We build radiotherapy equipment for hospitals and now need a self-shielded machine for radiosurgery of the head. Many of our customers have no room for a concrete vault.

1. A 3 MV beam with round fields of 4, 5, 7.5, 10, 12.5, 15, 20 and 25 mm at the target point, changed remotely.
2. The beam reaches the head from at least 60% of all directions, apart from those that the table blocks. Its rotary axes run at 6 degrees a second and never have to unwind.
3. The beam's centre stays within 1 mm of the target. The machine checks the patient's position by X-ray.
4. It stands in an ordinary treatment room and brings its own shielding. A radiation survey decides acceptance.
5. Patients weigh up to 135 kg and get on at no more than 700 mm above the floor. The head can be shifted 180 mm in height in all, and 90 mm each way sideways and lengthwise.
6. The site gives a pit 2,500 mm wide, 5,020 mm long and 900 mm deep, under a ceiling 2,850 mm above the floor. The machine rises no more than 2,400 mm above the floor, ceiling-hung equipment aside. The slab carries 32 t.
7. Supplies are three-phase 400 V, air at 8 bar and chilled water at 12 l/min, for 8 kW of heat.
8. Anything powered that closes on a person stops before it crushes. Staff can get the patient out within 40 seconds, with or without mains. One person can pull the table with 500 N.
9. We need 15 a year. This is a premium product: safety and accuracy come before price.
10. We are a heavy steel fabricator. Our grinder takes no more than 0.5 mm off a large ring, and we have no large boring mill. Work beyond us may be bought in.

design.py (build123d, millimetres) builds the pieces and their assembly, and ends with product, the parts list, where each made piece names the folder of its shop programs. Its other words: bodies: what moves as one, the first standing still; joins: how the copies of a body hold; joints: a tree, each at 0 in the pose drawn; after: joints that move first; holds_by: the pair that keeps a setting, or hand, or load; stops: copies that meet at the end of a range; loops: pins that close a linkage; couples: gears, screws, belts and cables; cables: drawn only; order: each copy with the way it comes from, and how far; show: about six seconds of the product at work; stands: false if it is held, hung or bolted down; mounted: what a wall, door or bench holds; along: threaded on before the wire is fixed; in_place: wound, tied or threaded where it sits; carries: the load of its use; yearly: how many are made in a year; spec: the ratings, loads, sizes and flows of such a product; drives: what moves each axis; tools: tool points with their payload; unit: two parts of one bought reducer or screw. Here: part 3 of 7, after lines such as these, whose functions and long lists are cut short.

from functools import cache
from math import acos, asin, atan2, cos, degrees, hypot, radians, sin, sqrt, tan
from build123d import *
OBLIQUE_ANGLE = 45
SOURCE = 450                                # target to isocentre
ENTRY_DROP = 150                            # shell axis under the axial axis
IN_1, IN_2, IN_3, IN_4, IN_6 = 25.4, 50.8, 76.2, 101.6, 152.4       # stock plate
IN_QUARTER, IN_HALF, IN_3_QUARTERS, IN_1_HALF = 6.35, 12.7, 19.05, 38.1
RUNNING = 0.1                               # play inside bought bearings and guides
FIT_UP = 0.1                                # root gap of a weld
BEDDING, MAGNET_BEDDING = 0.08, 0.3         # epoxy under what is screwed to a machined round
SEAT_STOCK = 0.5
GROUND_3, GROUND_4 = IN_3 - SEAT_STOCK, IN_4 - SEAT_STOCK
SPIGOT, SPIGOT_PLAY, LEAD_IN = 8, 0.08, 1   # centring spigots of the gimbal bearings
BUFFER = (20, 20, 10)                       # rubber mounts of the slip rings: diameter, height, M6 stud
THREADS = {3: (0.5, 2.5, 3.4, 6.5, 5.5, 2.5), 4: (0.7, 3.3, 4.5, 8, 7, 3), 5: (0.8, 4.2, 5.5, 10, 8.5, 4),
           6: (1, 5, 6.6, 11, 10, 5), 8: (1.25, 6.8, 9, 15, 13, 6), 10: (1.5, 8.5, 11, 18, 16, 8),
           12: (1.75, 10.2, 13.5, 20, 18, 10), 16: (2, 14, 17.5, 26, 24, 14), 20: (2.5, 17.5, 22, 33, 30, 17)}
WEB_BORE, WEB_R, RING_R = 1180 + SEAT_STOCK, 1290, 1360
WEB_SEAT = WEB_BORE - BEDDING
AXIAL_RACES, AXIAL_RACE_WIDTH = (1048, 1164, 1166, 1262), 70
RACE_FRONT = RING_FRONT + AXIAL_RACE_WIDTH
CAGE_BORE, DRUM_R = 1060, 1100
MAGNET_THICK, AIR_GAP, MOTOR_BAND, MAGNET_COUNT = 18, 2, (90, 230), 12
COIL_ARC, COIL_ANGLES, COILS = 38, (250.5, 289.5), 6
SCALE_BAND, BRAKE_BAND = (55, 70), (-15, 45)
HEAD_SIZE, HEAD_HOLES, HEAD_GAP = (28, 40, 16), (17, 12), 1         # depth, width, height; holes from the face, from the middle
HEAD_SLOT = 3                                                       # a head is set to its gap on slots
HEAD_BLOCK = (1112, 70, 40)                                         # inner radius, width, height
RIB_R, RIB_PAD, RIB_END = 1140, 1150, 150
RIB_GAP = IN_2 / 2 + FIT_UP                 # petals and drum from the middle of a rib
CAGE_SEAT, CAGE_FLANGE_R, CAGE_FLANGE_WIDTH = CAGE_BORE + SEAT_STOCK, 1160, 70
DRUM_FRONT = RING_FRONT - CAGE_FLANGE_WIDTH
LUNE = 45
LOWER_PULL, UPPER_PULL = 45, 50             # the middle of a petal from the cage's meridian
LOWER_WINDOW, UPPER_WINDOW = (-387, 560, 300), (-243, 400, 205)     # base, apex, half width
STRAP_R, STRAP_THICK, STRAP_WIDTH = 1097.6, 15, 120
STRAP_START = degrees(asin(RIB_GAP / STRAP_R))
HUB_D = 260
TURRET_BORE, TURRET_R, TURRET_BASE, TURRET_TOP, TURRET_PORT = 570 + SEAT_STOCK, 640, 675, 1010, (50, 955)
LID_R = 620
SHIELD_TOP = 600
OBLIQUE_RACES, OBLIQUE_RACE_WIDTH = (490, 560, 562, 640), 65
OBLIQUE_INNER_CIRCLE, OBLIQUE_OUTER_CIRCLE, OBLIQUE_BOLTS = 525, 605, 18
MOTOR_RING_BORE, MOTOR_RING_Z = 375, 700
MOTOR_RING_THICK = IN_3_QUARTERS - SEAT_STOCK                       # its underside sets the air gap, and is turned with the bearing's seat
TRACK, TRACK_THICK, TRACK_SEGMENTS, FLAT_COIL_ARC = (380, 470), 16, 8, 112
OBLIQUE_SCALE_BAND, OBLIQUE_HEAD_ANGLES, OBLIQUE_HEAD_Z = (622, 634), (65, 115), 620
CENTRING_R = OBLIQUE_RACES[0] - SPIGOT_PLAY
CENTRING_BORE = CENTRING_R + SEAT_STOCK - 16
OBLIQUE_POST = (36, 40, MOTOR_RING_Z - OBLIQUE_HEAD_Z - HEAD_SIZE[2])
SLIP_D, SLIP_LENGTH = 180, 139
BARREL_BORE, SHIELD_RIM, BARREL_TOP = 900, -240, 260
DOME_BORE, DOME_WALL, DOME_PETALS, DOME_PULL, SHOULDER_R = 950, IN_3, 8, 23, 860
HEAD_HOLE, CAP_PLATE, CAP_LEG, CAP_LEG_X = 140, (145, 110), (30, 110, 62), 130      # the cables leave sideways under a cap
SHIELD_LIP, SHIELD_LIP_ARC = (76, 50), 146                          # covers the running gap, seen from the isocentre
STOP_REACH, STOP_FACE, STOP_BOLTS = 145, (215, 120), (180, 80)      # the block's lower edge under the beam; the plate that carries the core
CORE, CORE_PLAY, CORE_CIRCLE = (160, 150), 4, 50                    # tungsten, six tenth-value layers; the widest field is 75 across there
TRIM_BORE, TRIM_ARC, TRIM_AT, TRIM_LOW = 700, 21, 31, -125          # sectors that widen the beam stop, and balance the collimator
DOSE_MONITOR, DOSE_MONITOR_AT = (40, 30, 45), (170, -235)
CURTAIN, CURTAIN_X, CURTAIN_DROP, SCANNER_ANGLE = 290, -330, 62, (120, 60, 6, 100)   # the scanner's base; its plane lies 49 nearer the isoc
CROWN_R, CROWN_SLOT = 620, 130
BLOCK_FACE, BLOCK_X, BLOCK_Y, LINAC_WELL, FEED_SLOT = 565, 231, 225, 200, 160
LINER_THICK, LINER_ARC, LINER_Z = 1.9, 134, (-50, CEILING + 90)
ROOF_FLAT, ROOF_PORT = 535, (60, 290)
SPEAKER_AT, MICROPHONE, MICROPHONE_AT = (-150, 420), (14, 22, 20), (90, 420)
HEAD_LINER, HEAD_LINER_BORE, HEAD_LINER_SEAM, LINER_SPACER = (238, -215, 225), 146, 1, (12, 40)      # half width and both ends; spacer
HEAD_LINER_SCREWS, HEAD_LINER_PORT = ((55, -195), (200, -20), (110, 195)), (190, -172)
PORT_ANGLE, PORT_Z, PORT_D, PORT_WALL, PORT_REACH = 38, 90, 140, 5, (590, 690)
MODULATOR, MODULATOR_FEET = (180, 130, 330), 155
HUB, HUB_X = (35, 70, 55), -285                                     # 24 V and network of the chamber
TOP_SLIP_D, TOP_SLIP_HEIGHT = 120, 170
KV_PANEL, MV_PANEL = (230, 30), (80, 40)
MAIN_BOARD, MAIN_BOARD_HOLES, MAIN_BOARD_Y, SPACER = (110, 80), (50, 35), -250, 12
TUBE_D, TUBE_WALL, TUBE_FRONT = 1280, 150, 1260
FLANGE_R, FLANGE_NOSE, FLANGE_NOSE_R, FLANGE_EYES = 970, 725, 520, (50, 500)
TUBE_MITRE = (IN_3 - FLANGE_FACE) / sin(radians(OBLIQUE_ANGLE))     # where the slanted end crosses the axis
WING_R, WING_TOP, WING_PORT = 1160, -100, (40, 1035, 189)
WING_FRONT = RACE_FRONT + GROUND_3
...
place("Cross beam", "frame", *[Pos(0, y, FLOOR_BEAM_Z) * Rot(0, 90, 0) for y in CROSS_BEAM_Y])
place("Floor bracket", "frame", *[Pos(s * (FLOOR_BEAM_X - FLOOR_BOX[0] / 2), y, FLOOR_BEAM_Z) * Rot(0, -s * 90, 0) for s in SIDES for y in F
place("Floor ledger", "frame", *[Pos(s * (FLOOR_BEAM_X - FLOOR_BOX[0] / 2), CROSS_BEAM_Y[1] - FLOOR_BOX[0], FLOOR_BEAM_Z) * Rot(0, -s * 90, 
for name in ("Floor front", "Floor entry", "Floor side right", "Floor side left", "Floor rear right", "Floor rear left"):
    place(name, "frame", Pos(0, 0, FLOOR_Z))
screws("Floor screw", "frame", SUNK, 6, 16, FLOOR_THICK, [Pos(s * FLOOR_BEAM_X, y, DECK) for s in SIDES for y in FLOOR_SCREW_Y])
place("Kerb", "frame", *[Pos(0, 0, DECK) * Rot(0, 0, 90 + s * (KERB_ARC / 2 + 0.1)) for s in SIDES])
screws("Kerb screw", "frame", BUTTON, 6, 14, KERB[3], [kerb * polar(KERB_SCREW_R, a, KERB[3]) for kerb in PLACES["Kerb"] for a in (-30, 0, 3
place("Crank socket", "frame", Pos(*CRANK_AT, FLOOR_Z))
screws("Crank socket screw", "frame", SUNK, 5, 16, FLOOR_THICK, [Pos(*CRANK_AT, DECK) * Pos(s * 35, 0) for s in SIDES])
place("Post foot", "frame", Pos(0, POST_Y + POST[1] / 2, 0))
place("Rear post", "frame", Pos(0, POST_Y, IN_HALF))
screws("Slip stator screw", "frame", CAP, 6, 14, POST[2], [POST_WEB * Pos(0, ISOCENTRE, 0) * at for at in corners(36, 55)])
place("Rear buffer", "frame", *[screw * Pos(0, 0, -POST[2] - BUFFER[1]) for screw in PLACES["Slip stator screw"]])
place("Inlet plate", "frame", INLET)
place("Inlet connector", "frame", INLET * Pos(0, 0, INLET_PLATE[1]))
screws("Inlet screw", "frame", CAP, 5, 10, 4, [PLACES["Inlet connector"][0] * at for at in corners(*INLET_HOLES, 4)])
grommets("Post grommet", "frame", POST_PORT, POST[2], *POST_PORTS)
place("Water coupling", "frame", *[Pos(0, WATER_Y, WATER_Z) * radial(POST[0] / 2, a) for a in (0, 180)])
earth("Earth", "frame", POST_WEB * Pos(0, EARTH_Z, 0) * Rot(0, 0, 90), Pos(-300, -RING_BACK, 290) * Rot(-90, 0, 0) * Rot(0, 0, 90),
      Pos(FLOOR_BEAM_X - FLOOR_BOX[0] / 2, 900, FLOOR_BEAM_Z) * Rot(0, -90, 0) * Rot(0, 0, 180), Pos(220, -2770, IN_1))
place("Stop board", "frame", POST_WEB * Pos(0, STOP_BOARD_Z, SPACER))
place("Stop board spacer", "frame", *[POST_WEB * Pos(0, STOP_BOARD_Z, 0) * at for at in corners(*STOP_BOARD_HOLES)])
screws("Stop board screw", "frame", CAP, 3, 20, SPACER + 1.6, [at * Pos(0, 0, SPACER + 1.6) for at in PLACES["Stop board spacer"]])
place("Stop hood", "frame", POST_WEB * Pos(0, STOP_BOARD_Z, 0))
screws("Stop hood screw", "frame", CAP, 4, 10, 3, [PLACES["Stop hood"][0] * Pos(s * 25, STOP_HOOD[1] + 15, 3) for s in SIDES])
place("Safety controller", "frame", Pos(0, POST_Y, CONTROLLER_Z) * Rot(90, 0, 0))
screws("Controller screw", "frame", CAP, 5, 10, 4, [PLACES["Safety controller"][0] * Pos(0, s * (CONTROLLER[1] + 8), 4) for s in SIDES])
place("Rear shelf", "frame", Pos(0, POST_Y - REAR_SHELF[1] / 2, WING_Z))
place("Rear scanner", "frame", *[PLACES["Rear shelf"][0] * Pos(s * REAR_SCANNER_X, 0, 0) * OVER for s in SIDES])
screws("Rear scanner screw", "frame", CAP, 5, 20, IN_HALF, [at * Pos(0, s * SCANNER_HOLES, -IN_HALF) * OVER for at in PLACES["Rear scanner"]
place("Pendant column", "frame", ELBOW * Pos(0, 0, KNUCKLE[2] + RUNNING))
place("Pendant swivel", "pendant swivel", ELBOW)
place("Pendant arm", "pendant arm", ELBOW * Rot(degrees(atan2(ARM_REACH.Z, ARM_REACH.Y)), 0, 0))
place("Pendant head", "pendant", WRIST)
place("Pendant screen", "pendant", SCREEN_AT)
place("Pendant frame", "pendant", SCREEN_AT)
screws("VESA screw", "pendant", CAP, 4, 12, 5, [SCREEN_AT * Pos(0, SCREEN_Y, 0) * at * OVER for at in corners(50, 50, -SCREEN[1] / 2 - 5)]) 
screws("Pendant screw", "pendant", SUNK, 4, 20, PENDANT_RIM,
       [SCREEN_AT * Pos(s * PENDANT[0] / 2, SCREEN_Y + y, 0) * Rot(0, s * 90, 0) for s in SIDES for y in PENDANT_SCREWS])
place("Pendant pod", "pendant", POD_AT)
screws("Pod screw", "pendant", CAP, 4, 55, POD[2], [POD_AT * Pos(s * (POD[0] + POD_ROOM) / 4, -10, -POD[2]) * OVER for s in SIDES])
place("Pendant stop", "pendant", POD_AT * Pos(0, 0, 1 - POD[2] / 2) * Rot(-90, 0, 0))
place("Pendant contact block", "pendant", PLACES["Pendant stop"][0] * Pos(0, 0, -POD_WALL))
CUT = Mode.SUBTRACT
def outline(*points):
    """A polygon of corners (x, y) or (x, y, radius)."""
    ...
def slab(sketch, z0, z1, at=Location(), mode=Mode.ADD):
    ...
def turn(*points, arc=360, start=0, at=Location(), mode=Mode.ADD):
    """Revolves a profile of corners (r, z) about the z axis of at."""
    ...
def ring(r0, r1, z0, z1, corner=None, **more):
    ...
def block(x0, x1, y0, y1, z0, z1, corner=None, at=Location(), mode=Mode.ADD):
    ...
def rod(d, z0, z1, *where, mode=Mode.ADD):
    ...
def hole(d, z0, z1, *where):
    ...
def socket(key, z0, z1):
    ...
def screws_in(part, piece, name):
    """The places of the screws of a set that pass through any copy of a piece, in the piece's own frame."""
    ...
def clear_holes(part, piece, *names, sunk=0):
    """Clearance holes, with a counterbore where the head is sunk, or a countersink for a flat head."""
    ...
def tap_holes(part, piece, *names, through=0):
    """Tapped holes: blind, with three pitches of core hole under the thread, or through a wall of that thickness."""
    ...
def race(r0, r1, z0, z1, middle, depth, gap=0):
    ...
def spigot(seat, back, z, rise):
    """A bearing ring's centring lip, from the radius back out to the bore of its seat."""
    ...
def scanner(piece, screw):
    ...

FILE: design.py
# ---------------------------------------------------------------- axial bearing and drive
@cache
def make_axial_outer_race():
    with BuildPart() as part:
        race(*AXIAL_RACES[2:], 0, AXIAL_RACE_WIDTH, AXIAL_RACE_WIDTH / 2, 14)
        spigot(WEB_BORE, AXIAL_RACES[2], 0, -SPIGOT)
        clear_holes(part, "Axial outer race", "Outer race bolt", sunk=22)
        clear_holes(part, "Axial outer race", "Entry ring bolt")
    return part.part


@cache
def make_axial_inner_race():
    with BuildPart() as part:
        race(*AXIAL_RACES[:2], 0, AXIAL_RACE_WIDTH, AXIAL_RACE_WIDTH / 2, 14, gap=2)
        spigot(CAGE_SEAT, AXIAL_RACES[0], 0, -SPIGOT)
        clear_holes(part, "Axial inner race", "Inner race bolt", sunk=22)
        clear_holes(part, "Axial inner race", "Shield clamp bolt")
    return part.part


@cache
def make_axial_coil_pack():
    face = DRUM_R + MAGNET_THICK + AIR_GAP
    with BuildPart() as part:
        ring(face, WEB_SEAT, *MOTOR_BAND, arc=COIL_ARC, start=-COIL_ARC / 2)
        for k in range(1, COILS):
            block(face - 1, face + 15, -2, 2, *MOTOR_BAND, at=Rot(0, 0, COIL_ARC * (k / COILS - 0.5)), mode=CUT)
        tap_holes(part, "Axial coil pack", "Coil bolt")
    return part.part


@cache
def make_axial_brake():
    with BuildPart() as part:
        ring(DRUM_R + 20, WEB_SEAT, *BRAKE_BAND, arc=10, start=-5)
        ring(DRUM_R + 1.5, DRUM_R + 20, BRAKE_BAND[0] + 5, BRAKE_BAND[1] - 5, arc=8, start=-4)
        tap_holes(part, "Axial brake", "Brake bolt")
    return part.part


@cache
def make_axial_head_block():
    inner, width, height = HEAD_BLOCK
    with BuildPart() as part:
        with BuildSketch():
            Rectangle(100, width, align=(Align.MIN, Align.CENTER))
            with Locations((-inner, 0)):
                Circle(WEB_SEAT, mode=Mode.INTERSECT)
        extrude(amount=height)
        tap_holes(part, "Axial head block", "Head block bolt", "Axial head screw")
    return part.part


@cache
def make_read_head():
    depth, width, height = HEAD_SIZE
    with BuildPart() as part:
        block(0, depth, -width / 2, width / 2, 0, height, corner=2)
        seats = [Pos(HEAD_HOLES[0], s * HEAD_HOLES[1]) for s in SIDES]
        for d, z in ((THREADS[4][2], 0), (THREADS[4][3] - 0.5, 11.5)):
            with BuildSketch(Plane.XY.offset(z)):
                with Locations(*seats):
                    SlotCenterToCenter(HEAD_SLOT, d)
            extrude(amount=height, mode=CUT)
    return part.part


# ---------------------------------------------------------------- cage
@cache
def make_cage_flange_top():
    with BuildPart() as part:
        ring(CAGE_SEAT, CAGE_FLANGE_R, 0, CAGE_FLANGE_WIDTH, arc=180)
        tap_holes(part, "Cage flange top", "Inner race bolt")
    return part.part


@cache
def make_cage_flange_bottom():
    with BuildPart() as part:
        ring(CAGE_SEAT, CAGE_FLANGE_R, 0, CAGE_FLANGE_WIDTH, arc=180)
        tap_holes(part, "Cage flange bottom", "Shield clamp bolt")
    return part.part


@cache
def make_cage_drum():
    with BuildPart() as part:
        ring(CAGE_BORE - SEAT_STOCK, DRUM_R, 0, DRUM_FRONT + IN_2 / 2, arc=180)
        tap_holes(part, "Cage drum", "Axial magnet screw")
    return part.part


def window_corners(window):
    base, apex, half_width = window
    return (base, -half_width, 55), (apex, 0, 45), (base, half_width, 55)


def petal(pull, window, turret_side=0):
    """Half a lune of the cage, pressed along z about the cage's centre; its trimmed edges open into weld grooves."""
    frame, far = Rot(0, -pull, 0), 2 * CAGE_BORE
    with BuildPart(mode=Mode.PRIVATE) as inside:
        Sphere(CAGE_BORE, rotation=(90, 0, -90))
        apex, slope = RIB_GAP / sin(radians(LUNE / 2)), tan(radians(LUNE / 2))
        wedge = outline(*[(s * (z - apex) * slope, z) for s, z in ((-1, RIB_END), (1, RIB_END), (1, far), (-1, far))])
        slab(wedge, FIT_UP, far, frame * Location(Plane.YZ), Mode.INTERSECT)
        if turret_side:
            hole(2 * (TURRET_R + FIT_UP), 0, far, frame * Rot(-turret_side * LUNE / 2, 0, 0))
    with BuildPart() as part:
        add(Solid.extrude(inside.faces().filter_by(GeomType.SPHERE)[0], (0, 0, 200)))
        Sphere(CAGE_BORE + IN_1_HALF, rotation=(90, 0, -90), mode=Mode.INTERSECT)
        slab(outline(*window_corners(window)), 0, far, mode=CUT)
    return part.part


@cache
def make_lower_petal():
    return petal(LOWER_PULL, LOWER_WINDOW)


@cache
def make_upper_petal_right():
    return petal(UPPER_PULL, UPPER_WINDOW, turret_side=1)


@cache
def make_upper_petal_left():
    with BuildPart() as part:
        add(mirror(make_upper_petal_right(), Plane.XZ, mode=Mode.PRIVATE))
    return part.part


@cache
def make_cage_rib():
    with BuildPart() as part:
        with BuildSketch():
            Circle(RIB_R)
            Rectangle(HUB_D, RIB_PAD, align=(Align.CENTER, Align.MIN))
            Circle(CAGE_BORE, mode=CUT)
            split(bisect_by=Plane.XZ.offset(-RIB_END), keep=Keep.BOTTOM)
        extrude(amount=IN_2 / 2, both=True)
    return part.part


@cache
def make_short_rib():
    with BuildPart() as part:
        with BuildSketch():
            Circle(RIB_R)
            Circle(CAGE_BORE, mode=CUT)
            with Locations((TURRET_R + FIT_UP, RIB_END)):
                Rectangle(RIB_R, RIB_R, align=Align.MIN, mode=Mode.INTERSECT)
        extrude(amount=IN_2 / 2, both=True)
    return part.part


@cache
def make_cage_strap():
    with BuildPart() as part:
        ring(STRAP_R, STRAP_R + STRAP_THICK, -STRAP_WIDTH / 2, STRAP_WIDTH / 2, arc=LUNE - 2 * STRAP_START)
    return part.part


@cache
def make_cage_hub():
    with BuildPart() as part:
        rod(HUB_D, 0, IN_2)
        tap_holes(part, "Cage hub", "Slip rotor screw")
    return part.part


@cache
def make_turret():
    with BuildPart() as part:
        ring(TURRET_BORE, TURRET_R, 0, TURRET_TOP - TURRET_BASE)
        hole(TURRET_PORT[0], -90, 2, radial(TURRET_R, 270, TURRET_PORT[1] - TURRET_BASE))
        tap_holes(part, "Turret", "Turret bolt", "Lid screw")
    return part.part


@cache
def make_motor_ring():
    with BuildPart() as part:
        ring(MOTOR_RING_BORE, TURRET_BORE - FIT_UP, 0, MOTOR_RING_THICK)
        hole(34, 0, MOTOR_RING_THICK, *[polar(OBLIQUE_INNER_CIRCLE, a) for a in around(OBLIQUE_BOLTS)])     # for the shield's bolts, and cables
        clear_holes(part, "Motor ring", "Oblique coil screw", "Oblique brake screw", "Head post screw")
        tap_holes(part, "Motor ring", "Oblique drive screw", "Cage earth screw", through=MOTOR_RING_THICK)
    return part.part


@cache
def make_turret_lid():
    with BuildPart() as part:
        ring(TOP_SLIP_D / 2 + 4, LID_R, 0, IN_QUARTER)
        clear_holes(part, "Turret lid", "Lid screw", "Top stator screw")
    return part.part


@cache
def make_axial_magnet():
    arc = 360 / MAGNET_COUNT - 0.2
    with BuildPart() as part:
        ring(DRUM_R + MAGNET_BEDDING, DRUM_R + MAGNET_THICK, *MOTOR_BAND, arc=arc, start=-arc / 2)
        clear_holes(part, "Axial magnet", "Axial magnet screw", sunk=9)
    return part.part

@cache
def make_axial_scale():
    with BuildPart() as part:
        ring(DRUM_R + 0.05, DRUM_R + 1, 0, SCALE_BAND[1] - SCALE_BAND[0])
    return part.part


@cache
def make_oblique_outer_race():
    with BuildPart() as part:
        race(*OBLIQUE_RACES[2:], 0, OBLIQUE_RACE_WIDTH, (TURRET_BASE - SHIELD_TOP) / 2 - 10, 10)
        spigot(TURRET_BORE, OBLIQUE_RACES[2], OBLIQUE_RACE_WIDTH, SPIGOT)
        clear_holes(part, "Oblique outer race", "Turret bolt", sunk=18)
    return part.part


@cache
def make_oblique_inner_race():
    with BuildPart() as part:
        race(*OBLIQUE_RACES[:2], 0, OBLIQUE_RACE_WIDTH, (TURRET_BASE - SHIELD_TOP) / 2, 10, gap=2)
        turn((OBLIQUE_RACES[0], 0), (OBLIQUE_RACES[0] + LEAD_IN, 0), (OBLIQUE_RACES[0], LEAD_IN), mode=CUT)
        clear_holes(part, "Oblique inner race", "Shield bolt", sunk=18)
    return part.part


@cache
def make_oblique_scale():
    with BuildPart() as part:
        ring(OBLIQUE_RACES[0] - 1, OBLIQUE_RACES[0] - 0.05, 0, OBLIQUE_SCALE_BAND[1] - OBLIQUE_SCALE_BAND[0])
    return part.part


@cache
def make_oblique_coil_pack():
    face = SHIELD_TOP + TRACK_THICK + AIR_GAP
    with BuildPart() as part:
        ring(*TRACK, face, MOTOR_RING_Z, arc=FLAT_COIL_ARC, start=-FLAT_COIL_ARC / 2)
        for k in range(1, COILS):
            block(TRACK[0] - 5, TRACK[1] + 5, -2, 2, face, face + 15, at=Rot(0, 0, FLAT_COIL_ARC * (k / COILS - 0.5)), mode=CUT)
        tap_holes(part, "Oblique coil pack", "Oblique coil screw")
    return part.part


@cache
def make_oblique_brake():
    with BuildPart() as part:
        ring(TRACK[0] + 10, TRACK[1], OBLIQUE_SCALE_BAND[1] + 6, MOTOR_RING_Z, arc=22, start=-11)
        ring(TRACK[1], OBLIQUE_RACES[0] - 1.5, OBLIQUE_SCALE_BAND[1] + 6, SHIELD_TOP + OBLIQUE_RACE_WIDTH, arc=18, start=-9)
        tap_holes(part, "Oblique brake", "Oblique brake screw")
    return part.part


def case(piece, screw, x, y, height, foot_x, foot_y, foot=4, corner=4):
    """A bought unit in a plain case with a mounting plate; lengths and widths from its middle, heights from its underside."""
    with BuildPart() as part:
        block(-foot_x, foot_x, -foot_y, foot_y, 0, foot, corner=corner)
        block(-x, x, -y, y, foot, height, corner=corner)
        clear_holes(part, piece, screw)
    return part.part


@cache
def make_oblique_drive():
    return case("Oblique drive", "Oblique drive screw", 50, 90, 75, 50, 112)


@cache
def make_oblique_head_post():
    depth, width, height = OBLIQUE_POST
    with BuildPart() as part:
        block(-depth / 2, depth / 2, -width / 2, width / 2, 0, height)
        tap_holes(part, "Oblique head post", "Oblique head screw", "Head post screw")
    return part.part


def slip_core(r, z0, z1, play=0):
    """The rotor of a slip ring inside its stator, with the collar that its bearings hold."""
    return [(r + play, z0), (r + play, z0 + 10 - play), (r + 6 + play, z0 + 10 - play), (r + 6 + play, z0 + 20 + play),
            (r + play, z0 + 20 + play), (r + play, z1 + play), (0, z1 + play)]

def studs(stator, buffer):
    return [PLACES[stator][0].inverse() * at for at in PLACES[buffer]]


@cache
def make_buffer(name, screw):
    """A slip ring's stator rides on its rotor; these mounts only keep it from turning, and give 2 mm each way."""
    with BuildPart() as part:
        rod(BUFFER[0], 0, BUFFER[1])
        rod(6, -BUFFER[2], 0)
        tap_holes(part, name, screw)
    return part.part


@cache
def make_axial_slip_rotor():
    with BuildPart() as part:
        turn((0, 0), (SLIP_D / 2 + 32, 0), (SLIP_D / 2 + 32, 12), *slip_core(45, 12, SLIP_LENGTH - 30))
        clear_holes(part, "Axial slip rotor", "Slip rotor screw")
    return part.part


@cache
def make_axial_slip_stator():
    with BuildPart() as part:
        turn((0, SLIP_LENGTH), (SLIP_D / 2, SLIP_LENGTH, 6), (SLIP_D / 2, 14), (45 + RUNNING, 14), *slip_core(45, 12, SLIP_LENGTH - 30, RUNNING)[1:])
        hole(6, -BUFFER[2] - 2, 0, *studs("Axial slip stator", "Rear buffer"))
    return part.part


# ---------------------------------------------------------------- oblique shield
@cache
def make_shield_barrel():
    with BuildPart() as part:
        ring(BARREL_BORE, BARREL_BORE + IN_4, 0, BARREL_TOP - SHIELD_RIM, arc=180)
    return part.part


@cache
def make_shield_petal():
    """One of the segments between barrel and top, pressed along z; its side grooves and its ledge at the shoulder are welded full, as shielding."""
    frame, half = on_sphere(0, DOME_PULL, 0).inverse(), 180 / DOME_PETALS - degrees(FIT_UP / 2 / DOME_BORE)
    meridian = Edge.make_three_point_arc(*[(frame * on_sphere(-half, DOME_PULL + a, DOME_BORE)).position for a in (-20, 0, 20)])
    with BuildPart() as part:
        add(Solid.extrude(Face.revolve(meridian, 2 * half, Axis((0, 0, 0), Plane(frame).z_dir)), (0, 0, 2 * IN_4)))
        Sphere(DOME_BORE + DOME_WALL, rotation=(90, 0, -90), mode=Mode.INTERSECT)
        block(0, 2 * DOME_BORE, -DOME_BORE, DOME_BORE, BARREL_TOP, SHIELD_TOP - IN_4, at=frame, mode=Mode.INTERSECT)
    return part.part


@cache
def make_shield_shoulder():
    with BuildPart() as part:
        ring(CROWN_R + FIT_UP, SHOULDER_R, 0, IN_4, arc=180)
    return part.part


@cache
def make_shield_top():
    with BuildPart() as part:
        ring(HEAD_HOLE / 2, CROWN_R, 0, GROUND_4)
        tap_holes(part, "Shield top", "Shield bolt", "Oblique magnet screw", "Modulator screw", "Magnetron screw", "Main board screw", "Shield earth screw",
                  "Cap bolt", "Dose monitor screw", "Chamber hub screw")
    return part.part


@cache
def make_shield_crown():
    with BuildPart() as part:
        with BuildSketch():
            Circle(CROWN_R)
            SlotCenterPoint((0, CROWN_R / 2), (0, 0), CROWN_SLOT, mode=CUT)     # way for the waveguide and cables
        extrude(amount=IN_4)
        tap_holes(part, "Shield crown", "Liner screw", "Roof screw", "kV panel screw", "Speaker screw", "Microphone screw", "Scanner bracket screw")
    return part.part


def shield_block(slot=False):
    with BuildSketch(mode=Mode.PRIVATE) as sketch:
        Rectangle(2 * BLOCK_X, 2 * BLOCK_Y)
        Circle(LINAC_WELL / 2, mode=CUT)
        if slot:
            Rectangle(FEED_SLOT, BLOCK_Y, align=(Align.CENTER, Align.MIN), mode=CUT)
    slab(sketch.sketch, 0, IN_6)


@cache
def make_linac_block():
    with BuildPart() as part:
        shield_block()
        tap_holes(part, "Linac block", "Collimator bolt", "Head liner screw")
    return part.part


@cache
def make_backscatter_block():
    with BuildPart() as part:
        shield_block(slot=True)
    return part.part


@cache
def make_beam_stop_face():
    x, y = STOP_FACE
    with BuildPart() as part:
        block(-x, x, -y, y, 0, IN_1, corner=20)
        clear_holes(part, "Beam stop face", "Beam stop bolt", "Core screw")
        tap_holes(part, "Beam stop face", "MV detector screw")
    return part.part


@cache
def make_beam_stop_core():
    r, length = CORE[0] / 2, CORE[1]
    with BuildPart() as part:
        turn((0, 0), (r, 0), (r, length - 2), (r - 2, length), (0, length))
        tap_holes(part, "Beam stop core", "Core screw")
    return part.part


@cache
def make_beam_stop_back():
    with BuildPart() as part:
        block(-BLOCK_X, BLOCK_X, -STOP_REACH, BARREL_TOP, 0, IN_3)
        hole(CORE[0] + CORE_PLAY, 0, IN_3)
        tap_holes(part, "Beam stop back", "Beam stop bolt")
    return part.part


@cache
def make_trim_weight():
    with BuildPart() as part:
        ring(TRIM_BORE, BARREL_BORE - FIT_UP, 0, IN_6, arc=TRIM_ARC, start=-TRIM_ARC / 2)
    return part.part


@cache
def make_shield_lip():
    with BuildPart() as part:
        ring(BARREL_BORE - SHIELD_LIP[0] - FIT_UP, BARREL_BORE - FIT_UP, 0, SHIELD_LIP[1], arc=SHIELD_LIP_ARC)
    return part.part


@cache
def make_centring_ring():
    with BuildPart() as part:
        ring(CENTRING_BORE, CENTRING_R, 0, SPIGOT)
    return part.part


@cache
def make_cap_leg():
    with BuildPart() as part:
        block(-CAP_LEG[0] / 2, CAP_LEG[0] / 2, -CAP_LEG[1] / 2, CAP_LEG[1] / 2, 0, CAP_LEG[2])
        clear_holes(part, "Cap leg", "Cap bolt")
    return part.part


@cache
def make_hole_cap():
    with BuildPart() as part:
        block(-CAP_PLATE[0], CAP_PLATE[0], -CAP_PLATE[1], CAP_PLATE[1], 0, IN_3, corner=10)
        clear_holes(part, "Hole cap", "Cap bolt")
    return part.part


@cache
def make_dose_monitor():
    return case("Dose monitor", "Dose monitor screw", *DOSE_MONITOR, DOSE_MONITOR[0] + 14, DOSE_MONITOR[1])


@cache
def make_chamber_hub():
    return case("Chamber hub", "Chamber hub screw", *HUB, HUB[0], HUB[1] + 16)


@cache
def make_liner_right():
    with BuildPart() as part:
        ring(CROWN_R + FIT_UP, CROWN_R + FIT_UP + LINER_THICK, 0, LINER_Z[1] - LINER_Z[0], arc=LINER_ARC, start=-LINER_ARC / 2)
        hole(PORT_D + 2 * FIT_UP, -30, 30, radial(CROWN_R, 90 - PORT_ANGLE, PORT_Z - LINER_Z[0]))
        clear_holes(part, "Liner right", "Liner screw")
    return part.part


@cache
def make_liner_left():
    with BuildPart() as part:
        add(mirror(make_liner_right(), Plane.YZ, mode=Mode.PRIVATE))
    return part.part


@cache
def make_liner_roof():
    with BuildPart() as part:
        with BuildSketch():
            Circle(CROWN_R - 2)
            Rectangle(2 * CROWN_R, 2 * ROOF_FLAT, mode=Mode.INTERSECT)
            with Locations((0, ROOF_PORT[1])):
                Circle(ROOF_PORT[0] / 2, mode=CUT)
        extrude(amount=LINER_THICK)
        clear_holes(part, "Liner roof", "Roof screw", "kV panel screw", "Speaker screw", "Microphone screw", "Scanner bracket screw")
    return part.part


@cache
def make_head_liner():
    half, low, high = HEAD_LINER
    with BuildPart() as part:
        with BuildSketch():
            add(outline((HEAD_LINER_SEAM / 2, low), (half, low, 20), (half, high, 20), (HEAD_LINER_SEAM / 2, high)))
            Circle(HEAD_LINER_BORE, mode=CUT)
            with Locations(HEAD_LINER_PORT):
                Circle(ROOF_PORT[0] / 2, mode=CUT)
        extrude(amount=LINER_THICK)
        clear_holes(part, "Head liner", "Head liner screw")
    return part.part


@cache
def make_liner_spacer():
    with BuildPart() as part:
        ring(3.2, LINER_SPACER[0] / 2, 0, LINER_SPACER[1])
    return part.part


@cache
def make_port_sleeve():
    with BuildPart() as part:
        ring(PORT_D / 2 - PORT_WALL, PORT_D / 2, 0, PORT_REACH[1] - PORT_REACH[0])
    return part.part


@cache
def make_port_lamp():
    with BuildPart() as part:
        rod(PORT_D - 2 * PORT_WALL - 0.2, 0, 25)
    return part.part


@cache
def make_kv_panel():
    return case("kV panel", "kV panel screw", KV_PANEL[0], KV_PANEL[0], KV_PANEL[1], KV_PANEL[0] + 28, KV_PANEL[0], foot=6, corner=10)


@cache
def make_mv_detector():
    return case("MV detector", "MV detector screw", MV_PANEL[0], MV_PANEL[0], MV_PANEL[1], MV_PANEL[0] + 24, MV_PANEL[0], corner=8)


@cache
def make_chamber_scanner():
    return scanner("Chamber scanner", "Chamber scanner screw")


@cache
def make_scanner_bracket():
    tall, foot, wall, length = SCANNER_ANGLE
    with BuildPart() as part:
        slab(outline((0, 0), (tall, 0), (tall, wall), (wall, wall), (wall, foot), (0, foot)), -length / 2, length / 2)
        clear_holes(part, "Scanner bracket", "Scanner bracket screw", "Chamber scanner screw")
    return part.part


@cache
def make_speaker():
    with BuildPart() as part:
        turn((0, 0), (60, 0), (60, 3), (45, 3), (45, 30, 6), (34, 30), (30, 26), (0, 26))
        clear_holes(part, "Speaker", "Speaker screw")
    return part.part


@cache
def make_microphone():
    return case("Microphone", "Microphone screw", *MICROPHONE, MICROPHONE[0], MICROPHONE[1] + 13, foot=3, corner=2)


@cache
def make_oblique_magnet():
    arc = 360 / TRACK_SEGMENTS - 0.4
    with BuildPart() as part:
        ring(*TRACK, 0, TRACK_THICK, arc=arc, start=-arc / 2)
        clear_holes(part, "Oblique magnet", "Oblique magnet screw", sunk=9)
    return part.part


@cache
def make_modulator():
    x, y, height = MODULATOR
    with BuildPart() as part:
        block(-x, x, -y, y, MODULATOR_FEET, height, corner=8)
        for s in SIDES:
            slab(outline((s * (x - 30), 0), (s * (x + 32), 0), (s * (x + 32), 8), (s * x, 8), (s * x, MODULATOR_FEET), (s * (x - 30), MODULATOR_FEET)),
                 10 - y, y - 10, Rot(90, 0, 0))
        clear_holes(part, "Modulator", "Modulator screw")
        tap_holes(part, "Modulator", "Top rotor screw")
    return part.part


@cache
def make_magnetron():
    with BuildPart() as part:
        block(-128, 128, -60, 60, 0, 6, corner=6)
        block(-100, 100, -60, 60, 6, 90, corner=6)          # circulator and load
        block(-90, 90, -45, 45, 90, 130)                    # magnet yoke
        rod(110, -60, 60, Pos(0, 0, 175) * Rot(0, 90, 0))
        clear_holes(part, "Magnetron", "Magnetron screw")
    return part.part


def board(piece, screw, size):
    with BuildPart() as part:
        block(-size[0] / 2, size[0] / 2, -size[1] / 2, size[1] / 2, 0, 1.6)
        hole(3.2, -2, 1, *screws_in(part.part, piece, screw))
    return part.part


@cache
def make_collimator_board():
    return board("Collimator board", "Main board screw", MAIN_BOARD)


@cache
def make_board_spacer():
    with BuildPart() as part:
        ring(1.6, 3, 0, SPACER)
    return part.part


@cache
def make_oblique_slip_rotor():
    with BuildPart() as part:
        block(-130, 130, -35, 35, 0, 10, corner=10)
        turn((0, 10), *slip_core(30, 10, TOP_SLIP_HEIGHT - 25))
        clear_holes(part, "Oblique slip rotor", "Top rotor screw")
    return part.part


@cache
def make_oblique_slip_stator():
    r, seat = TOP_SLIP_D / 2, TURRET_TOP - BUFFER[1] - SHIELD_TOP - MODULATOR[2]
    with BuildPart() as part:
        turn((0, TOP_SLIP_HEIGHT), (r, TOP_SLIP_HEIGHT, 5), (r, seat), (r + 26, seat), (r + 26, seat - 12), (r, seat - 12), (r, 12), (30 + RUNNING, 12),
             *slip_core(30, 10, TOP_SLIP_HEIGHT - 25, RUNNING)[1:])
        hole(6, -BUFFER[2] - 2, 0, *studs("Oblique slip stator", "Top buffer"))
    return part.part


# ---------------------------------------------------------------- axial shield
@cache
def make_shield_tube():
    with BuildPart() as part:
        ring(TUBE_D / 2 - TUBE_WALL, TUBE_D / 2, -TUBE_D, TUBE_FRONT - TUBE_MITRE)
        split(bisect_by=Plane(Rot(0, -OBLIQUE_ANGLE, 0)))
        for at in KV_HOLES:
            hole(KV_PORT, 0, 600, at)
    return part.part


@cache
def make_shield_flange():
    lean = asin((FLANGE_R - FLANGE_NOSE_R) / FLANGE_NOSE)
    shoulder = (FLANGE_R * cos(lean), FLANGE_R * sin(lean))
    cheek = (FLANGE_NOSE_R * cos(lean), FLANGE_NOSE + FLANGE_NOSE_R * sin(lean))
    with BuildPart() as part:
        with BuildSketch():
            with BuildLine():
                ThreePointArc((0, -FLANGE_R), (FLANGE_R, 0), shoulder)
                Line(shoulder, cheek)
                RadiusArc(cheek, (0, FLANGE_NOSE + FLANGE_NOSE_R), -FLANGE_NOSE_R)
                Line((0, FLANGE_NOSE + FLANGE_NOSE_R), (0, -FLANGE_R))
            make_face()
            SlotCenterPoint((0, sum(FLANGE_EYES) / 2), (0, FLANGE_EYES[1]), TUBE_D - 2 * TUBE_WALL, mode=CUT)
        extrude(amount=IN_3)
    return part.part


@cache
def make_wing_plate():
    with BuildPart() as part:
        with BuildSketch():
            Circle(WING_R)
            Circle(TUBE_D / 2 + FIT_UP, mode=CUT)
            split(bisect_by=Plane.XZ.offset(-WING_TOP))
        extrude(amount=GROUND_3)
        hole(WING_PORT[0], 0, GROUND_3, *[polar(WING_PORT[1], a) for a in (WING_PORT[2], 180 - WING_PORT[2])])
        clear_holes(part, "Wing plate", "Shield clamp bolt")
        tap_holes(part, "Wing plate", "Counterweight bolt", "kV tube screw", "kV shield bolt", "kV generator screw")
    return part.part


@cache
def make_counterweight():
    with BuildPart() as part:
        with BuildSketch():
            Circle(WEIGHT_R[1])
            Circle(WEIGHT_R[0], mode=CUT)
            add(outline((0, 0), *[(2 * WEIGHT_R[1], s * 2 * WEIGHT_R[1] * tan(radians(WEIGHT_ARC / 2))) for s in (-1, 1)]), mode=Mode.INTERSECT)
        extrude(amount=IN_6)
        clear_holes(part, "Counterweight", "Counterweight bolt")
    return part.part


@cache
def make_kv_tube():
    focus = Pos(0, 0, KV_FOCUS[2] - WING_FRONT)
    with BuildPart() as part:
        block(-90, 90, -125, 125, 0, 15, corner=8)
        block(-85, 85, -55, 55, 15, focus.position.Z)
        turn((0, -190), (80, -190, 25), (80, 190, 25), (0, 190), at=focus * Rot(0, 90, 0))
        rod(70, 0, 130, focus * Location(Plane((0, 0, 0), z_dir=-Vector(KV_FOCUS))))
        clear_holes(part, "kV tube", "kV tube screw")
    return part.part


@cache
def make_kv_shield():
    """Stands behind the X-ray tube, and stops what comes out of its port."""
    (face, back, half), (inner, outer), (toe, thick) = KV_SHIELD, KV_SHIELD_HEEL, KV_SHIELD_TOE
    aim = Pos(0, KV_FOCUS[2] - WING_FRONT) * Rot(0, 0, degrees(atan2(KV_FOCUS[2], KV_FOCUS[1])))
    wall = [point(aim, along, across, 0)[:2] for along, across in ((back, half + 30), (back, -half), (face, -half), (face, half + 10))]
    with BuildPart() as part:
        slab(outline((-inner, 0), (-outer - toe, 0), (-outer - toe, thick), (-outer, thick, 8), *map(tuple, wall)), -IN_6 / 2, IN_6 / 2)
        clear_holes(part, "kV shield", "kV shield bolt")
    return part.part


@cache
def make_kv_generator():
    return case("kV generator", "kV generator screw", 130, 80, 170, 158, 80, foot=6, corner=8)


# ---------------------------------------------------------------- collimator
@cache
def make_collimator_base():
    r, length, flange = HOUSING_D / 2, BLOCK_FACE - DOME_JOINT, HOUSING_FLANGE_D / 2
    with BuildPart() as part:
        turn((0, 0), (r - 1, 0), (r, 1), (r, length - HOUSING_FLANGE, 1.2), (flange - 1, length - HOUSING_FLANGE), (flange, length - HOUSING_FLANGE + 1),
             (flange, length - 1), (flange - 1, length), (0, length))
        turn((0, NOSE_TIP - DOME_JOINT), (NOSE_D / 2, NOSE_TIP - DOME_JOINT), (NOSE_D / 2, length - 1), (NOSE_D / 2 + 1, length), (0, length), mode=CUT)
        hole(BEAM_HOLES[0], 0, length)
        hole(AIM_HOLE, length - HOUSING_FLANGE - 1, length, *[polar(HOUSING_CIRCLE, a) for a in around(8, 22.5)])
        hole(DOWEL[0], 0, DOWEL[1] / 2, *[Pos(s * DOWEL_AT[0], DOWEL_AT[1]) for s in SIDES])
        tap_holes(part, "Collimator base", "Linac screw", "Dome screw", "Dome cap screw", "Step screw", "Ion chamber screw", "Saddle screw")
    return part.part


def dome_blank():
    """Dome and cap together, with the ion chamber's pocket."""
    r, height, straight = HOUSING_D / 2, DOME_JOINT - DOME_TIP, DOME_JOINT - DOME_CENTRE
    with BuildSketch(Plane.XZ, mode=Mode.PRIVATE) as section:
        with Locations((0, straight)):
            Circle(r)
        Rectangle(r, straight, align=Align.MIN)
        Rectangle(r, height, align=Align.MIN, mode=Mode.INTERSECT)
    revolve(section.sketch, Axis.Z)
    block(-CHAMBER_WIDTH / 2, CHAMBER_WIDTH / 2, *CHAMBER_ENDS, 0, CHAMBER_THICK + CHAMBER_PLAY, corner=POCKET_R, mode=CUT)


def cap_outline(play=0):
    """No seam of the cap lies in a plane through the target."""
    half, near, far = DOME_CAP
    return symmetric([(half - play, POCKET_Y[0] - play), (half - play, near - play), (HOUSING_D / 2, far - play), (HOUSING_D / 2, -HOUSING_D)])


@cache
def make_collimator_dome():
    """A boss fills the recess between the wheel's hub and its tape, so that no ray outside the field crosses less than 80 of tungsten."""
    r, height = HOUSING_D / 2, DOME_JOINT - DOME_TIP
    shaft, pocket = Pos(0, 0, DOME_JOINT - WHEEL_AT) * Rot(-90, 0, 0), WHEEL_D / 2 + POCKET_GAP
    with BuildPart() as part:
        dome_blank()
        slab(cap_outline(), 0, height, mode=CUT)
        hole(2 * pocket, POCKET_Y[0], WHEEL_HALF + POCKET_GAP, shaft)
        ring(WHEEL_CUP - TAPE - POCKET_GAP, pocket, 0, POCKET_Y[1], at=shaft, mode=CUT)
        hole(WHEEL_HUB + 2 * POCKET_GAP, 0, POCKET_Y[1], shaft)
        block(-r, r, DOME_STEP[0], r, DOME_JOINT - DOME_STEP[1], height, mode=CUT)
        hole(MIRROR_WELL, 0, CHAMBER_THICK + MIRROR + CHAMBER_PLAY)
        hole(BEAM_HOLES[1], 0, height)
        hole(BUSH_D, POCKET_Y[1] - 1, r, shaft)
        hole(LASER_HOLE, 0, r + 1, Pos(0, 0, DOME_JOINT - LASER_BEAM) * Rot(-90, 0, 0))
        hole(DOWEL[0] + DOWEL_PLAY, 0, DOWEL[1] / 2 + 2, *[Pos(s * DOWEL_AT[0], DOWEL_AT[1]) for s in SIDES])
        clear_holes(part, "Collimator dome", "Dome screw", sunk=DOME_SINK)
        clear_holes(part, "Collimator dome", "Step screw")
        tap_holes(part, "Collimator dome", "Gear bracket screw", "Wheel head screw", "Camera screw")
    return part.part


@cache
def make_dome_cap():
    height, (x, groove) = DOME_JOINT - DOME_TIP, CHAMBER_LEAD
    with BuildPart() as part:
        dome_blank()
        slab(cap_outline(CAP_PLAY), 0, height, mode=Mode.INTERSECT)
        for s in SIDES:
            block(-groove / 2, groove / 2, -HOUSING_D / 2, CHAMBER_ENDS[0] + POCKET_R, 0, groove, at=Pos(s * x, 0), mode=CUT)
        clear_holes(part, "Dome cap", "Dome cap screw", sunk=height - CAP_GRIP)
    return part.part


@cache
def make_linac():
    length, tip = LINAC_END - BLOCK_FACE, SOURCE - BLOCK_FACE
    with BuildPart() as part:
        turn((0, tip), (NOSE_D / 2 - 1.1, tip), (NOSE_D / 2 - 0.1, tip + 1), (NOSE_D / 2 - 0.1, 0), (LINAC_FLANGE_D / 2, 0), (LINAC_FLANGE_D / 2, 12),
             (LINAC_D / 2, 12), (LINAC_D / 2, length - 50), (30, length - 50), (30, length), (0, length))
        block(-38, 38, 0, 85, 180, 220)                     # WR284 waveguide port
        clear_holes(part, "Linac", "Linac screw")
    return part.part


@cache
def make_ion_chamber():
    half = CHAMBER_WIDTH / 2 - 1
    with BuildPart() as part:
        block(-half, half, CHAMBER_ENDS[0] + 1, CHAMBER_ENDS[1] - 1, 0, CHAMBER_THICK, corner=POCKET_R)
        clear_holes(part, "Ion chamber", "Ion chamber screw", sunk=5)
    return part.part


@cache
def make_beam_mirror():
    """Turns the laser's light down the channel; the beam passes through it."""
    with BuildPart() as part:
        slab(outline((-MIRROR / 2, 0), (MIRROR / 2, 0), (-MIRROR / 2, MIRROR)), -MIRROR / 2, MIRROR / 2, Location(Plane.YZ))
    return part.part


@cache
def make_dowel(d, length):
    r, half = (d + DOWEL_PRESS) / 2, length / 2
    with BuildPart() as part:
        turn((0, -half), (r - 0.5, -half), (r, 2 - half), (r, half - 2), (r - 0.5, half), (0, half))
    return part.part


@cache
def make_collimator_washer():
    with BuildPart() as part:
        ring(WASHER[0] / 2, WASHER[1] / 2, 0, WASHER[2])
    return part.part


@cache
def make_aiming_lug():
    inner, side, height = AIM_LUG
    with BuildPart() as part:
        block(0, side, -side / 2, side / 2, 0, height)
        tap_holes(part, "Aiming lug", "Aiming screw", through=side + 4)
    return part.part


@cache
def make_collimator_wheel():
    r, hub_top = WHEEL_D / 2, POCKET_Y[1] - HUB_PLAY
    with BuildPart() as part:
        turn((0, -WHEEL_HALF), (r - 1, -WHEEL_HALF), (r, 1 - WHEEL_HALF), (r, WHEEL_RIM), (WHEEL_CUP, WHEEL_RIM), (WHEEL_CUP, WHEEL_HALF),
             (WHEEL_HUB / 2, WHEEL_HALF), (WHEEL_HUB / 2, hub_top), (0, hub_top))
        hole(SHAFT_D, SHAFT_ENDS[0] - 2, hub_top)
        for k, (entry, exit) in enumerate(CHANNELS):
            with Locations(radial(0, 90 - k * CHANNEL_STEP)):
                if exit - entry < LEAST_TAPER:
                    Cylinder(exit / 2, WHEEL_D + 0.2, mode=CUT)
                else:
                    Cone(entry / 2, exit / 2, WHEEL_D + 0.2, mode=CUT)
    return part.part


@cache
def make_wheel_tape():
    with BuildPart() as part:
        ring(WHEEL_CUP - TAPE, WHEEL_CUP - 0.05, 0, WHEEL_RIM - WHEEL_HALF - 2)
    return part.part


@cache
def make_wheel_shaft():
    length, r = SHAFT_ENDS[1] - SHAFT_ENDS[0], (SHAFT_D + SHAFT_PRESS) / 2
    with BuildPart() as part:
        turn((0, 0), (r - 0.5, 0), (r, 0.5), (r, length - 0.5), (r - 0.5, length), (0, length))
        block(-r, r, SHAFT_FLAT, r + 1, length - SHAFT_FLAT_LENGTH, length, mode=CUT)
    return part.part


@cache
def make_wheel_bushing():
    length, r, bore = DOME_STEP[0] - POCKET_Y[1], (BUSH_D + BUSH_PRESS) / 2, (SHAFT_D + BUSH_PLAY) / 2
    with BuildPart() as part:
        turn((bore, 0), (r - 0.5, 0), (r, 0.5), (r, length), (BUSH_FLANGE[0] / 2, length), (BUSH_FLANGE[0] / 2, length + BUSH_FLANGE[1]), (bore, length + BUSH_FLANGE[1]))
    return part.part


@cache
def make_wheel_coupling():
    length, r, bore = COUPLING_ENDS[1] - COUPLING_ENDS[0], COUPLING_D / 2, (SHAFT_D + SHAFT_PLAY) / 2
    with BuildPart() as part:
        turn((bore, 0), (r, 0), (r, length - 0.5), (r - 0.5, length), (bore, length))
        hole(5, -12, 2, *screws_in(part.part, "Wheel coupling", "Coupling set screw"))
    return part.part


@cache
def make_gear_bracket():
    tall, foot, length = BRACKET_SIZE
    with BuildPart() as part:
        slab(outline((0, 0), (tall, 0), (tall, BRACKET_WALL), (BRACKET_WALL, BRACKET_WALL), (BRACKET_WALL, foot), (0, foot)), -length / 2, length / 2)
        hole(GEAR_PILOT, -BRACKET_WALL - 1, 1, PLACES["Gear bracket"][0].inverse() * GEAR)
        clear_holes(part, "Gear bracket", "Gear bracket screw", "Wheel gear screw")
    return part.part


@cache
def make_wheel_gear_housing():
    half = GEAR_SIZE / 2
    with BuildPart() as part:
        block(-half, half, -half, half, 0, GEAR_LENGTH, corner=5)
        rod(GEAR_PILOT - 0.1, -3, 0)
        turn((0, -3), (8 + RUNNING, -3), (8 + RUNNING, 6 - RUNNING), (18 + RUNNING, 6 - RUNNING), (18 + RUNNING, 34 + RUNNING), (10 + RUNNING, 34 + RUNNING),
             (10 + RUNNING, GEAR_LENGTH), (0, GEAR_LENGTH), mode=CUT)
        hole(6, 0, half, GEAR.inverse() * PLACES["Wave generator set screw"][0])
        tap_holes(part, "Wheel gear housing", "Wheel gear screw", "Wheel motor screw")
    return part.part


@cache
def make_wheel_flexspline():
    tip = SHAFT_ENDS[1] + 1 - BRACKET_Y
    with BuildPart() as part:
        turn((0, tip), (SHAFT_D / 2, tip), (SHAFT_D / 2, -4), (8, -4), (8, 6), (18, 6), (18, 34), (16, 34), (16, 12), (0, 12))
        block(-8, 8, SHAFT_FLAT, 8, tip, tip + 12, mode=CUT)
    return part.part


@cache
def make_wheel_wave_generator():
    with BuildPart() as part:
        turn((4, 12 + RUNNING), (16 - RUNNING, 12 + RUNNING), (16 - RUNNING, 34), (10, 34), (10, 46), (4, 46))
        hole(3, -8, 2, GEAR.inverse() * PLACES["Wave generator set screw"][0])
    return part.part


def servo_stator(piece, screw, size, length, shaft, pilot, flange):
    """A servomotor's case, with its corners relieved for the screws; the flange's face is z = 0."""
    half, cut = size / 2, 0.325 * size
    with BuildPart() as part:
        block(-half, half, -half, half, 0, flange, corner=size / 15)
        slab(outline((half, half - cut), (half - cut, half), (cut - half, half), (-half, half - cut), (-half, cut - half), (cut - half, -half),
                     (half - cut, -half), (half, cut - half)), flange, length - size / 3)
        rod(size - 4, length - size / 3, length)            # encoder
        rod(pilot, -2.5, 0)
        hole(shaft + 2 * RUNNING, -3, 8)
        hole(size / 2 + 2 * RUNNING, 8 - RUNNING, length * 0.6 + RUNNING)
        clear_holes(part, piece, screw)
    return part.part


def servo_rotor(size, length, shaft, reach):
    with BuildPart() as part:
        turn((0, -reach), (shaft / 2 - 0.5, -reach), (shaft / 2, 0.5 - reach), (shaft / 2, 8), (size / 4, 8), (size / 4, length * 0.6), (0, length * 0.6))
        block(shaft / 2 - FLAT, shaft, -shaft, shaft, -reach, -5, mode=CUT)
    return part.part


@cache
def make_wheel_motor_stator():
    return servo_stator("Wheel motor stator", "Wheel motor screw", SMALL_MOTOR, SMALL_MOTOR_LENGTH, 8, 20, 5)


@cache
def make_wheel_motor_rotor():
    return servo_rotor(SMALL_MOTOR, SMALL_MOTOR_LENGTH, 8, 25)


@cache
def make_wheel_read_head():
    with BuildPart() as part:
        block(-7, 7, -10, 10, 0, WHEEL_HEAD_HEIGHT)
        block(-7, 7, 10, 22, 8, WHEEL_HEAD_HEIGHT)
        chamfer(part.edges().filter_by(Axis.Y).group_by(Axis.Z)[-1], WHEEL_HEAD_FACE)
        clear_holes(part, "Wheel read head", "Wheel head screw")
    return part.part


@cache
def make_patient_camera():
    with BuildPart() as part:
        block(-12, 12, -13, 13, 0, 14, corner=4)
        rod(11, 14, 24)
        clear_holes(part, "Patient camera", "Camera screw")
    return part.part


@cache
def make_laser_saddle():
    r = HOUSING_D / 2
    with BuildPart() as part:
        ring(r, r + 6, 0, 40, arc=32, start=74)
        block(-13, 13, r + 4, LASER_Y + 13, 0, 40, corner=2)
        hole(LASER_D + 0.3, 0, 40, Pos(0, LASER_Y, 0))
        clear_holes(part, "Laser saddle", "Saddle screw")
    return part.part


@cache
def make_alignment_laser():
    with BuildPart() as part:
        block(-11, 11, -11, 11, -10, 20)                    # turning mirror
        rod(LASER_D, 20, 90)
    return part.part


# ---------------------------------------------------------------- entry bracket and shell
@cache
def make_entry_ring():
    with BuildPart() as part:
        ring(*ENTRY_RING, 0, ENTRY_RING_THICK, arc=180)
        clear_holes(part, "Entry ring", "Entry ring bolt")
        tap_holes(part, "Entry ring", "Cover rib screw")
    return part.part


@cache
def make_entry_arm():
    foot = RACE_FRONT + ENTRY_RING_THICK - SPHERE_Z
    with BuildPart() as part:
        with BuildSketch():
            Circle(ENTRY_RING[1])
            with Locations((ARM_TIP, foot)):
                Rectangle(ENTRY_RING[1], PLATE_FRONT - SPHERE_Z - foot, align=Align.MIN, mode=Mode.INTERSECT)
            with BuildSketch(mode=Mode.PRIVATE) as room:
                Circle(ENTRY_RING[0])
                Rectangle(2 * ENTRY_RING[0], PLATE_BACK - SPHERE_Z, align=(Align.CENTER, Align.MIN), mode=Mode.INTERSECT)
            add(room.sketch, mode=CUT)
        extrude(amount=IN_6 / 2, both=True)
    return part.part


@cache
def make_entry_plate():
    with BuildPart() as part:
        with BuildSketch():
            Circle(PLATE_R)
            with Locations((0, -ENTRY_DROP)):
                Circle(SHELL_R)
            for angle in ARM_ANGLES:
                Rectangle(ARM_TIP - FIT_UP, IN_6, align=(Align.MIN, Align.CENTER), rotation=angle)
            add(outline((-TAIL_WIDTH / 2, 0), (-TAIL_WIDTH / 2, -TAIL_END, 60), (TAIL_WIDTH / 2, -TAIL_END, 60), (TAIL_WIDTH / 2, 0)))
            with Locations((0, -ENTRY_DROP)):
                Circle(TROUGH_BORE, mode=CUT)
            with Locations((0, -ENTRY_DROP - PINION_DROP)):
                Circle(NECK_D / 2 + 1, mode=CUT)
        extrude(amount=GROUND_4)
        hole(TROUGH_PORT[0], -5, 150, *[Pos(0, -ENTRY_DROP, 0) * radial(TROUGH_BORE, 270 + s * TROUGH_PORT[1], TROUGH_PORT[2]) for s in SIDES])
        tap_holes(part, "Entry plate", "Shell race bolt", "Gearmotor bolt", "Receiver screw")
    return part.part


@cache
def make_trough():
    with BuildPart() as part:
        ring(TROUGH_BORE, TROUGH_BORE + IN_1_HALF, 0, TROUGH_END - PLATE_FRONT, arc=TROUGH_ARC, start=270 - TROUGH_ARC / 2)
    return part.part


@cache
def make_switch_post():
    depth, width, height = SWITCH_POST
    with BuildPart() as part:
        block(-depth / 2, depth / 2, -width / 2, width / 2, 0, height)
        tap_holes(part, "Switch post", "Shell switch screw")
    return part.part


@cache
def make_shell_switch():
    with BuildPart() as part:
        block(-37, 12, -15, 15, 0, 18, corner=2)
        clear_holes(part, "Shell switch", "Shell switch screw")
    return part.part


@cache
def make_shell_inner_race():
    with BuildPart() as part:
        race(*SHELL_RACES[:2], 0, SHELL_RACE_WIDTH, (SHELL_RACE_WIDTH + SHELL_RACE_STEP) / 2, 10, gap=2)
        clear_holes(part, "Shell inner race", "Shell race bolt")
    return part.part


def involute_half_angle(teeth, r):
    """Half the angle that a tooth takes up at radius r."""
    alpha = radians(PRESSURE_ANGLE)
    pitch_r = MODULE * teeth / 2
    there = acos(min(1, pitch_r * cos(alpha) / r))
    return degrees((radians(90) * MODULE - BACKLASH) / (2 * pitch_r) + tan(alpha) - alpha - tan(there) + there)


def gear(teeth, first, steps):
    """The outline of a spur gear with the middle of a tooth at the angle first."""
    root, tip = MODULE * (teeth / 2 - 1.25), MODULE * (teeth / 2 + 1)
    start = max(root, MODULE * teeth / 2 * cos(radians(PRESSURE_ANGLE)))
    radii = [start + (tip - start) * (k / steps) ** (1.5 if steps > 2 else 1) for k in range(steps + 1)]

    def at(r, angle):
        return (r * cos(radians(angle)), r * sin(radians(angle)))

    edges = []
    for middle in around(teeth, first):
        foot = involute_half_angle(teeth, start)
        flanks = [[at(r, middle + s * involute_half_angle(teeth, r)) for r in radii] for s in (-1, 1)]
        edges += [Edge.make_spline(flank) if steps > 2 else Edge.make_three_point_arc(*flank) for flank in flanks]
        edges.append(Edge.make_three_point_arc(flanks[0][-1], at(tip, middle), flanks[1][-1]))
        if start > root:
            edges += [Edge.make_spline([at(start, middle + s * foot), *[at(root + rise, middle + s * (foot + flare)) for rise, flare in ROOT_FILLET]]) for s in SIDES]
            foot += ROOT_FILLET[-1][1]
        edges.append(Edge.make_three_point_arc(at(root, middle + foot), at(root, middle + 180 / teeth), at(root, middle + 360 / teeth - foot)))
    return Face(Wire(edges))

@cache
def make_shell_gear_race():
    with BuildPart() as part:
        slab(gear(RING_TEETH, 270, 2), 0, SHELL_RACE_WIDTH)
        middle = (SHELL_RACE_WIDTH - SHELL_RACE_STEP) / 2
        turn((0, 0), (SHELL_RACES[2], 0), (SHELL_RACES[2], middle - 10), (SHELL_RACES[2] + 10, middle), (SHELL_RACES[2], middle + 10),
             (SHELL_RACES[2], SHELL_RACE_WIDTH), (0, SHELL_RACE_WIDTH), mode=CUT)
        tap_holes(part, "Shell gear race", "Shell bolt")
    return part.part


@cache
def make_shell_flange():
    with BuildPart() as part:
        with BuildSketch():
            Circle(SHELL_FLANGE[1])
            Circle(SHELL_FLANGE[0], mode=CUT)
            with Locations(polar(SHELL_FLANGE[1], SWITCH_ANGLES[0]), *[polar(SHELL_FLANGE[1], a + 180) for a in SWITCH_ANGLES[1:]]):
                Rectangle(2 * LOBE[0], LOBE[1])                     # a switch is made only with its lobe in front of it
        extrude(amount=IN_1)
        clear_holes(part, "Shell flange", "Shell bolt")
    return part.part


@cache
def make_shell():
    with BuildPart() as part:
        ring(SHELL_R - IN_2, SHELL_R, 0, TROUGH_END - SHELL_BACK - 2 * IN_1, arc=SHELL_ARC, start=270 - SHELL_ARC / 2)
    return part.part


@cache
def make_shell_end_ring():
    with BuildPart() as part:
        ring(SHELL_END_BORE, SHELL_R, 0, IN_1, arc=SHELL_ARC, start=270 - SHELL_ARC / 2)
        hole(12, 0, IN_1, *[polar(SHELL_EYES[0], 270 + s * SHELL_EYES[1]) for s in SIDES])
    return part.part


@cache
def make_shell_edge():
    (inner, outer), length = SHELL_EDGE, TROUGH_END - SHELL_BACK - IN_1
    with BuildPart() as part:
        slab(outline((inner, 2), (outer, 2), (outer, length), (SHELL_END_BORE + 2, length), (SHELL_END_BORE + 2, length - IN_1), (inner, length - IN_1)),
             -EDGE_HEIGHT / 2, EDGE_HEIGHT / 2, Rot(90, 0, 0))
    return part.part


@cache
def make_edge_receiver():
    return case("Edge receiver", "Receiver screw", *RECEIVER, RECEIVER[0], RECEIVER[1] + 14)


@cache
def make_crank_socket():
    socket_d, flange, body, depth = CRANK_SOCKET
    with BuildPart() as part:
        turn((0, FLOOR_THICK), (socket_d / 2 - 0.3, FLOOR_THICK), (socket_d / 2 - 0.3, 0), (flange / 2, 0), (flange / 2, -14), (body / 2, -14), (body / 2, -depth), (0, -depth))
        socket(12, -15, FLOOR_THICK)
        tap_holes(part, "Crank socket", "Crank socket screw")
    return part.part


@cache
def make_shell_gearmotor():
    half = GEARMOTOR_FLANGE / 2
    with BuildPart() as part:
        block(-half, half, -half, half, -15, 0, corner=10)
        turn((0, IN_4), (NECK_D / 2 - 1, IN_4), (NECK_D / 2, IN_4 - 1), (NECK_D / 2, 0), (57, 0), (57, -150), (0, -150))
        block(-50, 50, -50, 50, -320, -150, corner=12)
        rod(HAND_INPUT[0], 0, HAND_INPUT[2], radial(0, 270, -HAND_INPUT[1]))
        turn((0, 30 - RUNNING), (30 + RUNNING, 30 - RUNNING), (30 + RUNNING, 80 + RUNNING), (20 + RUNNING, 80 + RUNNING), (20 + RUNNING, IN_4), (0, IN_4), mode=CUT)
        clear_holes(part, "Shell gearmotor", "Gearmotor bolt")
    return part.part


def key_seat(z0, z1, at=Location(), mode=Mode.ADD):
    with BuildSketch(mode=Mode.PRIVATE) as seat:
        SlotOverall(KEY_LENGTH, KEY_WIDTH)
    slab(seat.sketch, z0, z1, at, mode)

@cache
def make_shell_gearmotor_shaft():
    r, end = PINION_BORE / 2 - 0.01, PINION_SEAT + PINION_WIDTH - 1
    with BuildPart() as part:
        turn((0, 30), (30, 30), (30, 80), (20, 80), (20, PINION_SEAT), (r, PINION_SEAT), (r, end - 1), (r - 1, end), (0, end))
        key_seat(0, KEY_HEIGHT, GEARMOTOR.inverse() * PLACES["Pinion key"][0], CUT)
        tap_holes(part, "Shell gearmotor shaft", "Pinion screw")
    return part.part


@cache
def make_pinion_key():
    with BuildPart() as part:
        key_seat(0, KEY_HEIGHT)
    return part.part


@cache
def make_pinion():
    with BuildPart() as part:
        slab(gear(PINION_TEETH, 0, 6), 0, PINION_WIDTH)
        hole(PINION_BORE, 0, PINION_WIDTH)
        block(0, KEYWAY, -KEY_WIDTH / 2, KEY_WIDTH / 2, 0, PINION_WIDTH, mode=CUT)
    return part.part


@cache
def make_pinion_washer():
    with BuildPart() as part:
        rod(50, 0, IN_QUARTER)
        clear_holes(part, "Pinion washer", "Pinion screw")
    return part.part


# ---------------------------------------------------------------- covers
def mesh_step(band):
    """The angle from hole to hole in a row, and how many such steps lie between a panel's ribs."""
    high = BANDS[band][1]
    span = GORE - 2 * off_seam(high, (COVER_RIB_WIDTH + MESH_HOLE - MESH_PITCH) / 2)
    count = int(span / off_seam(high, MESH_PITCH))
    return span / count, count
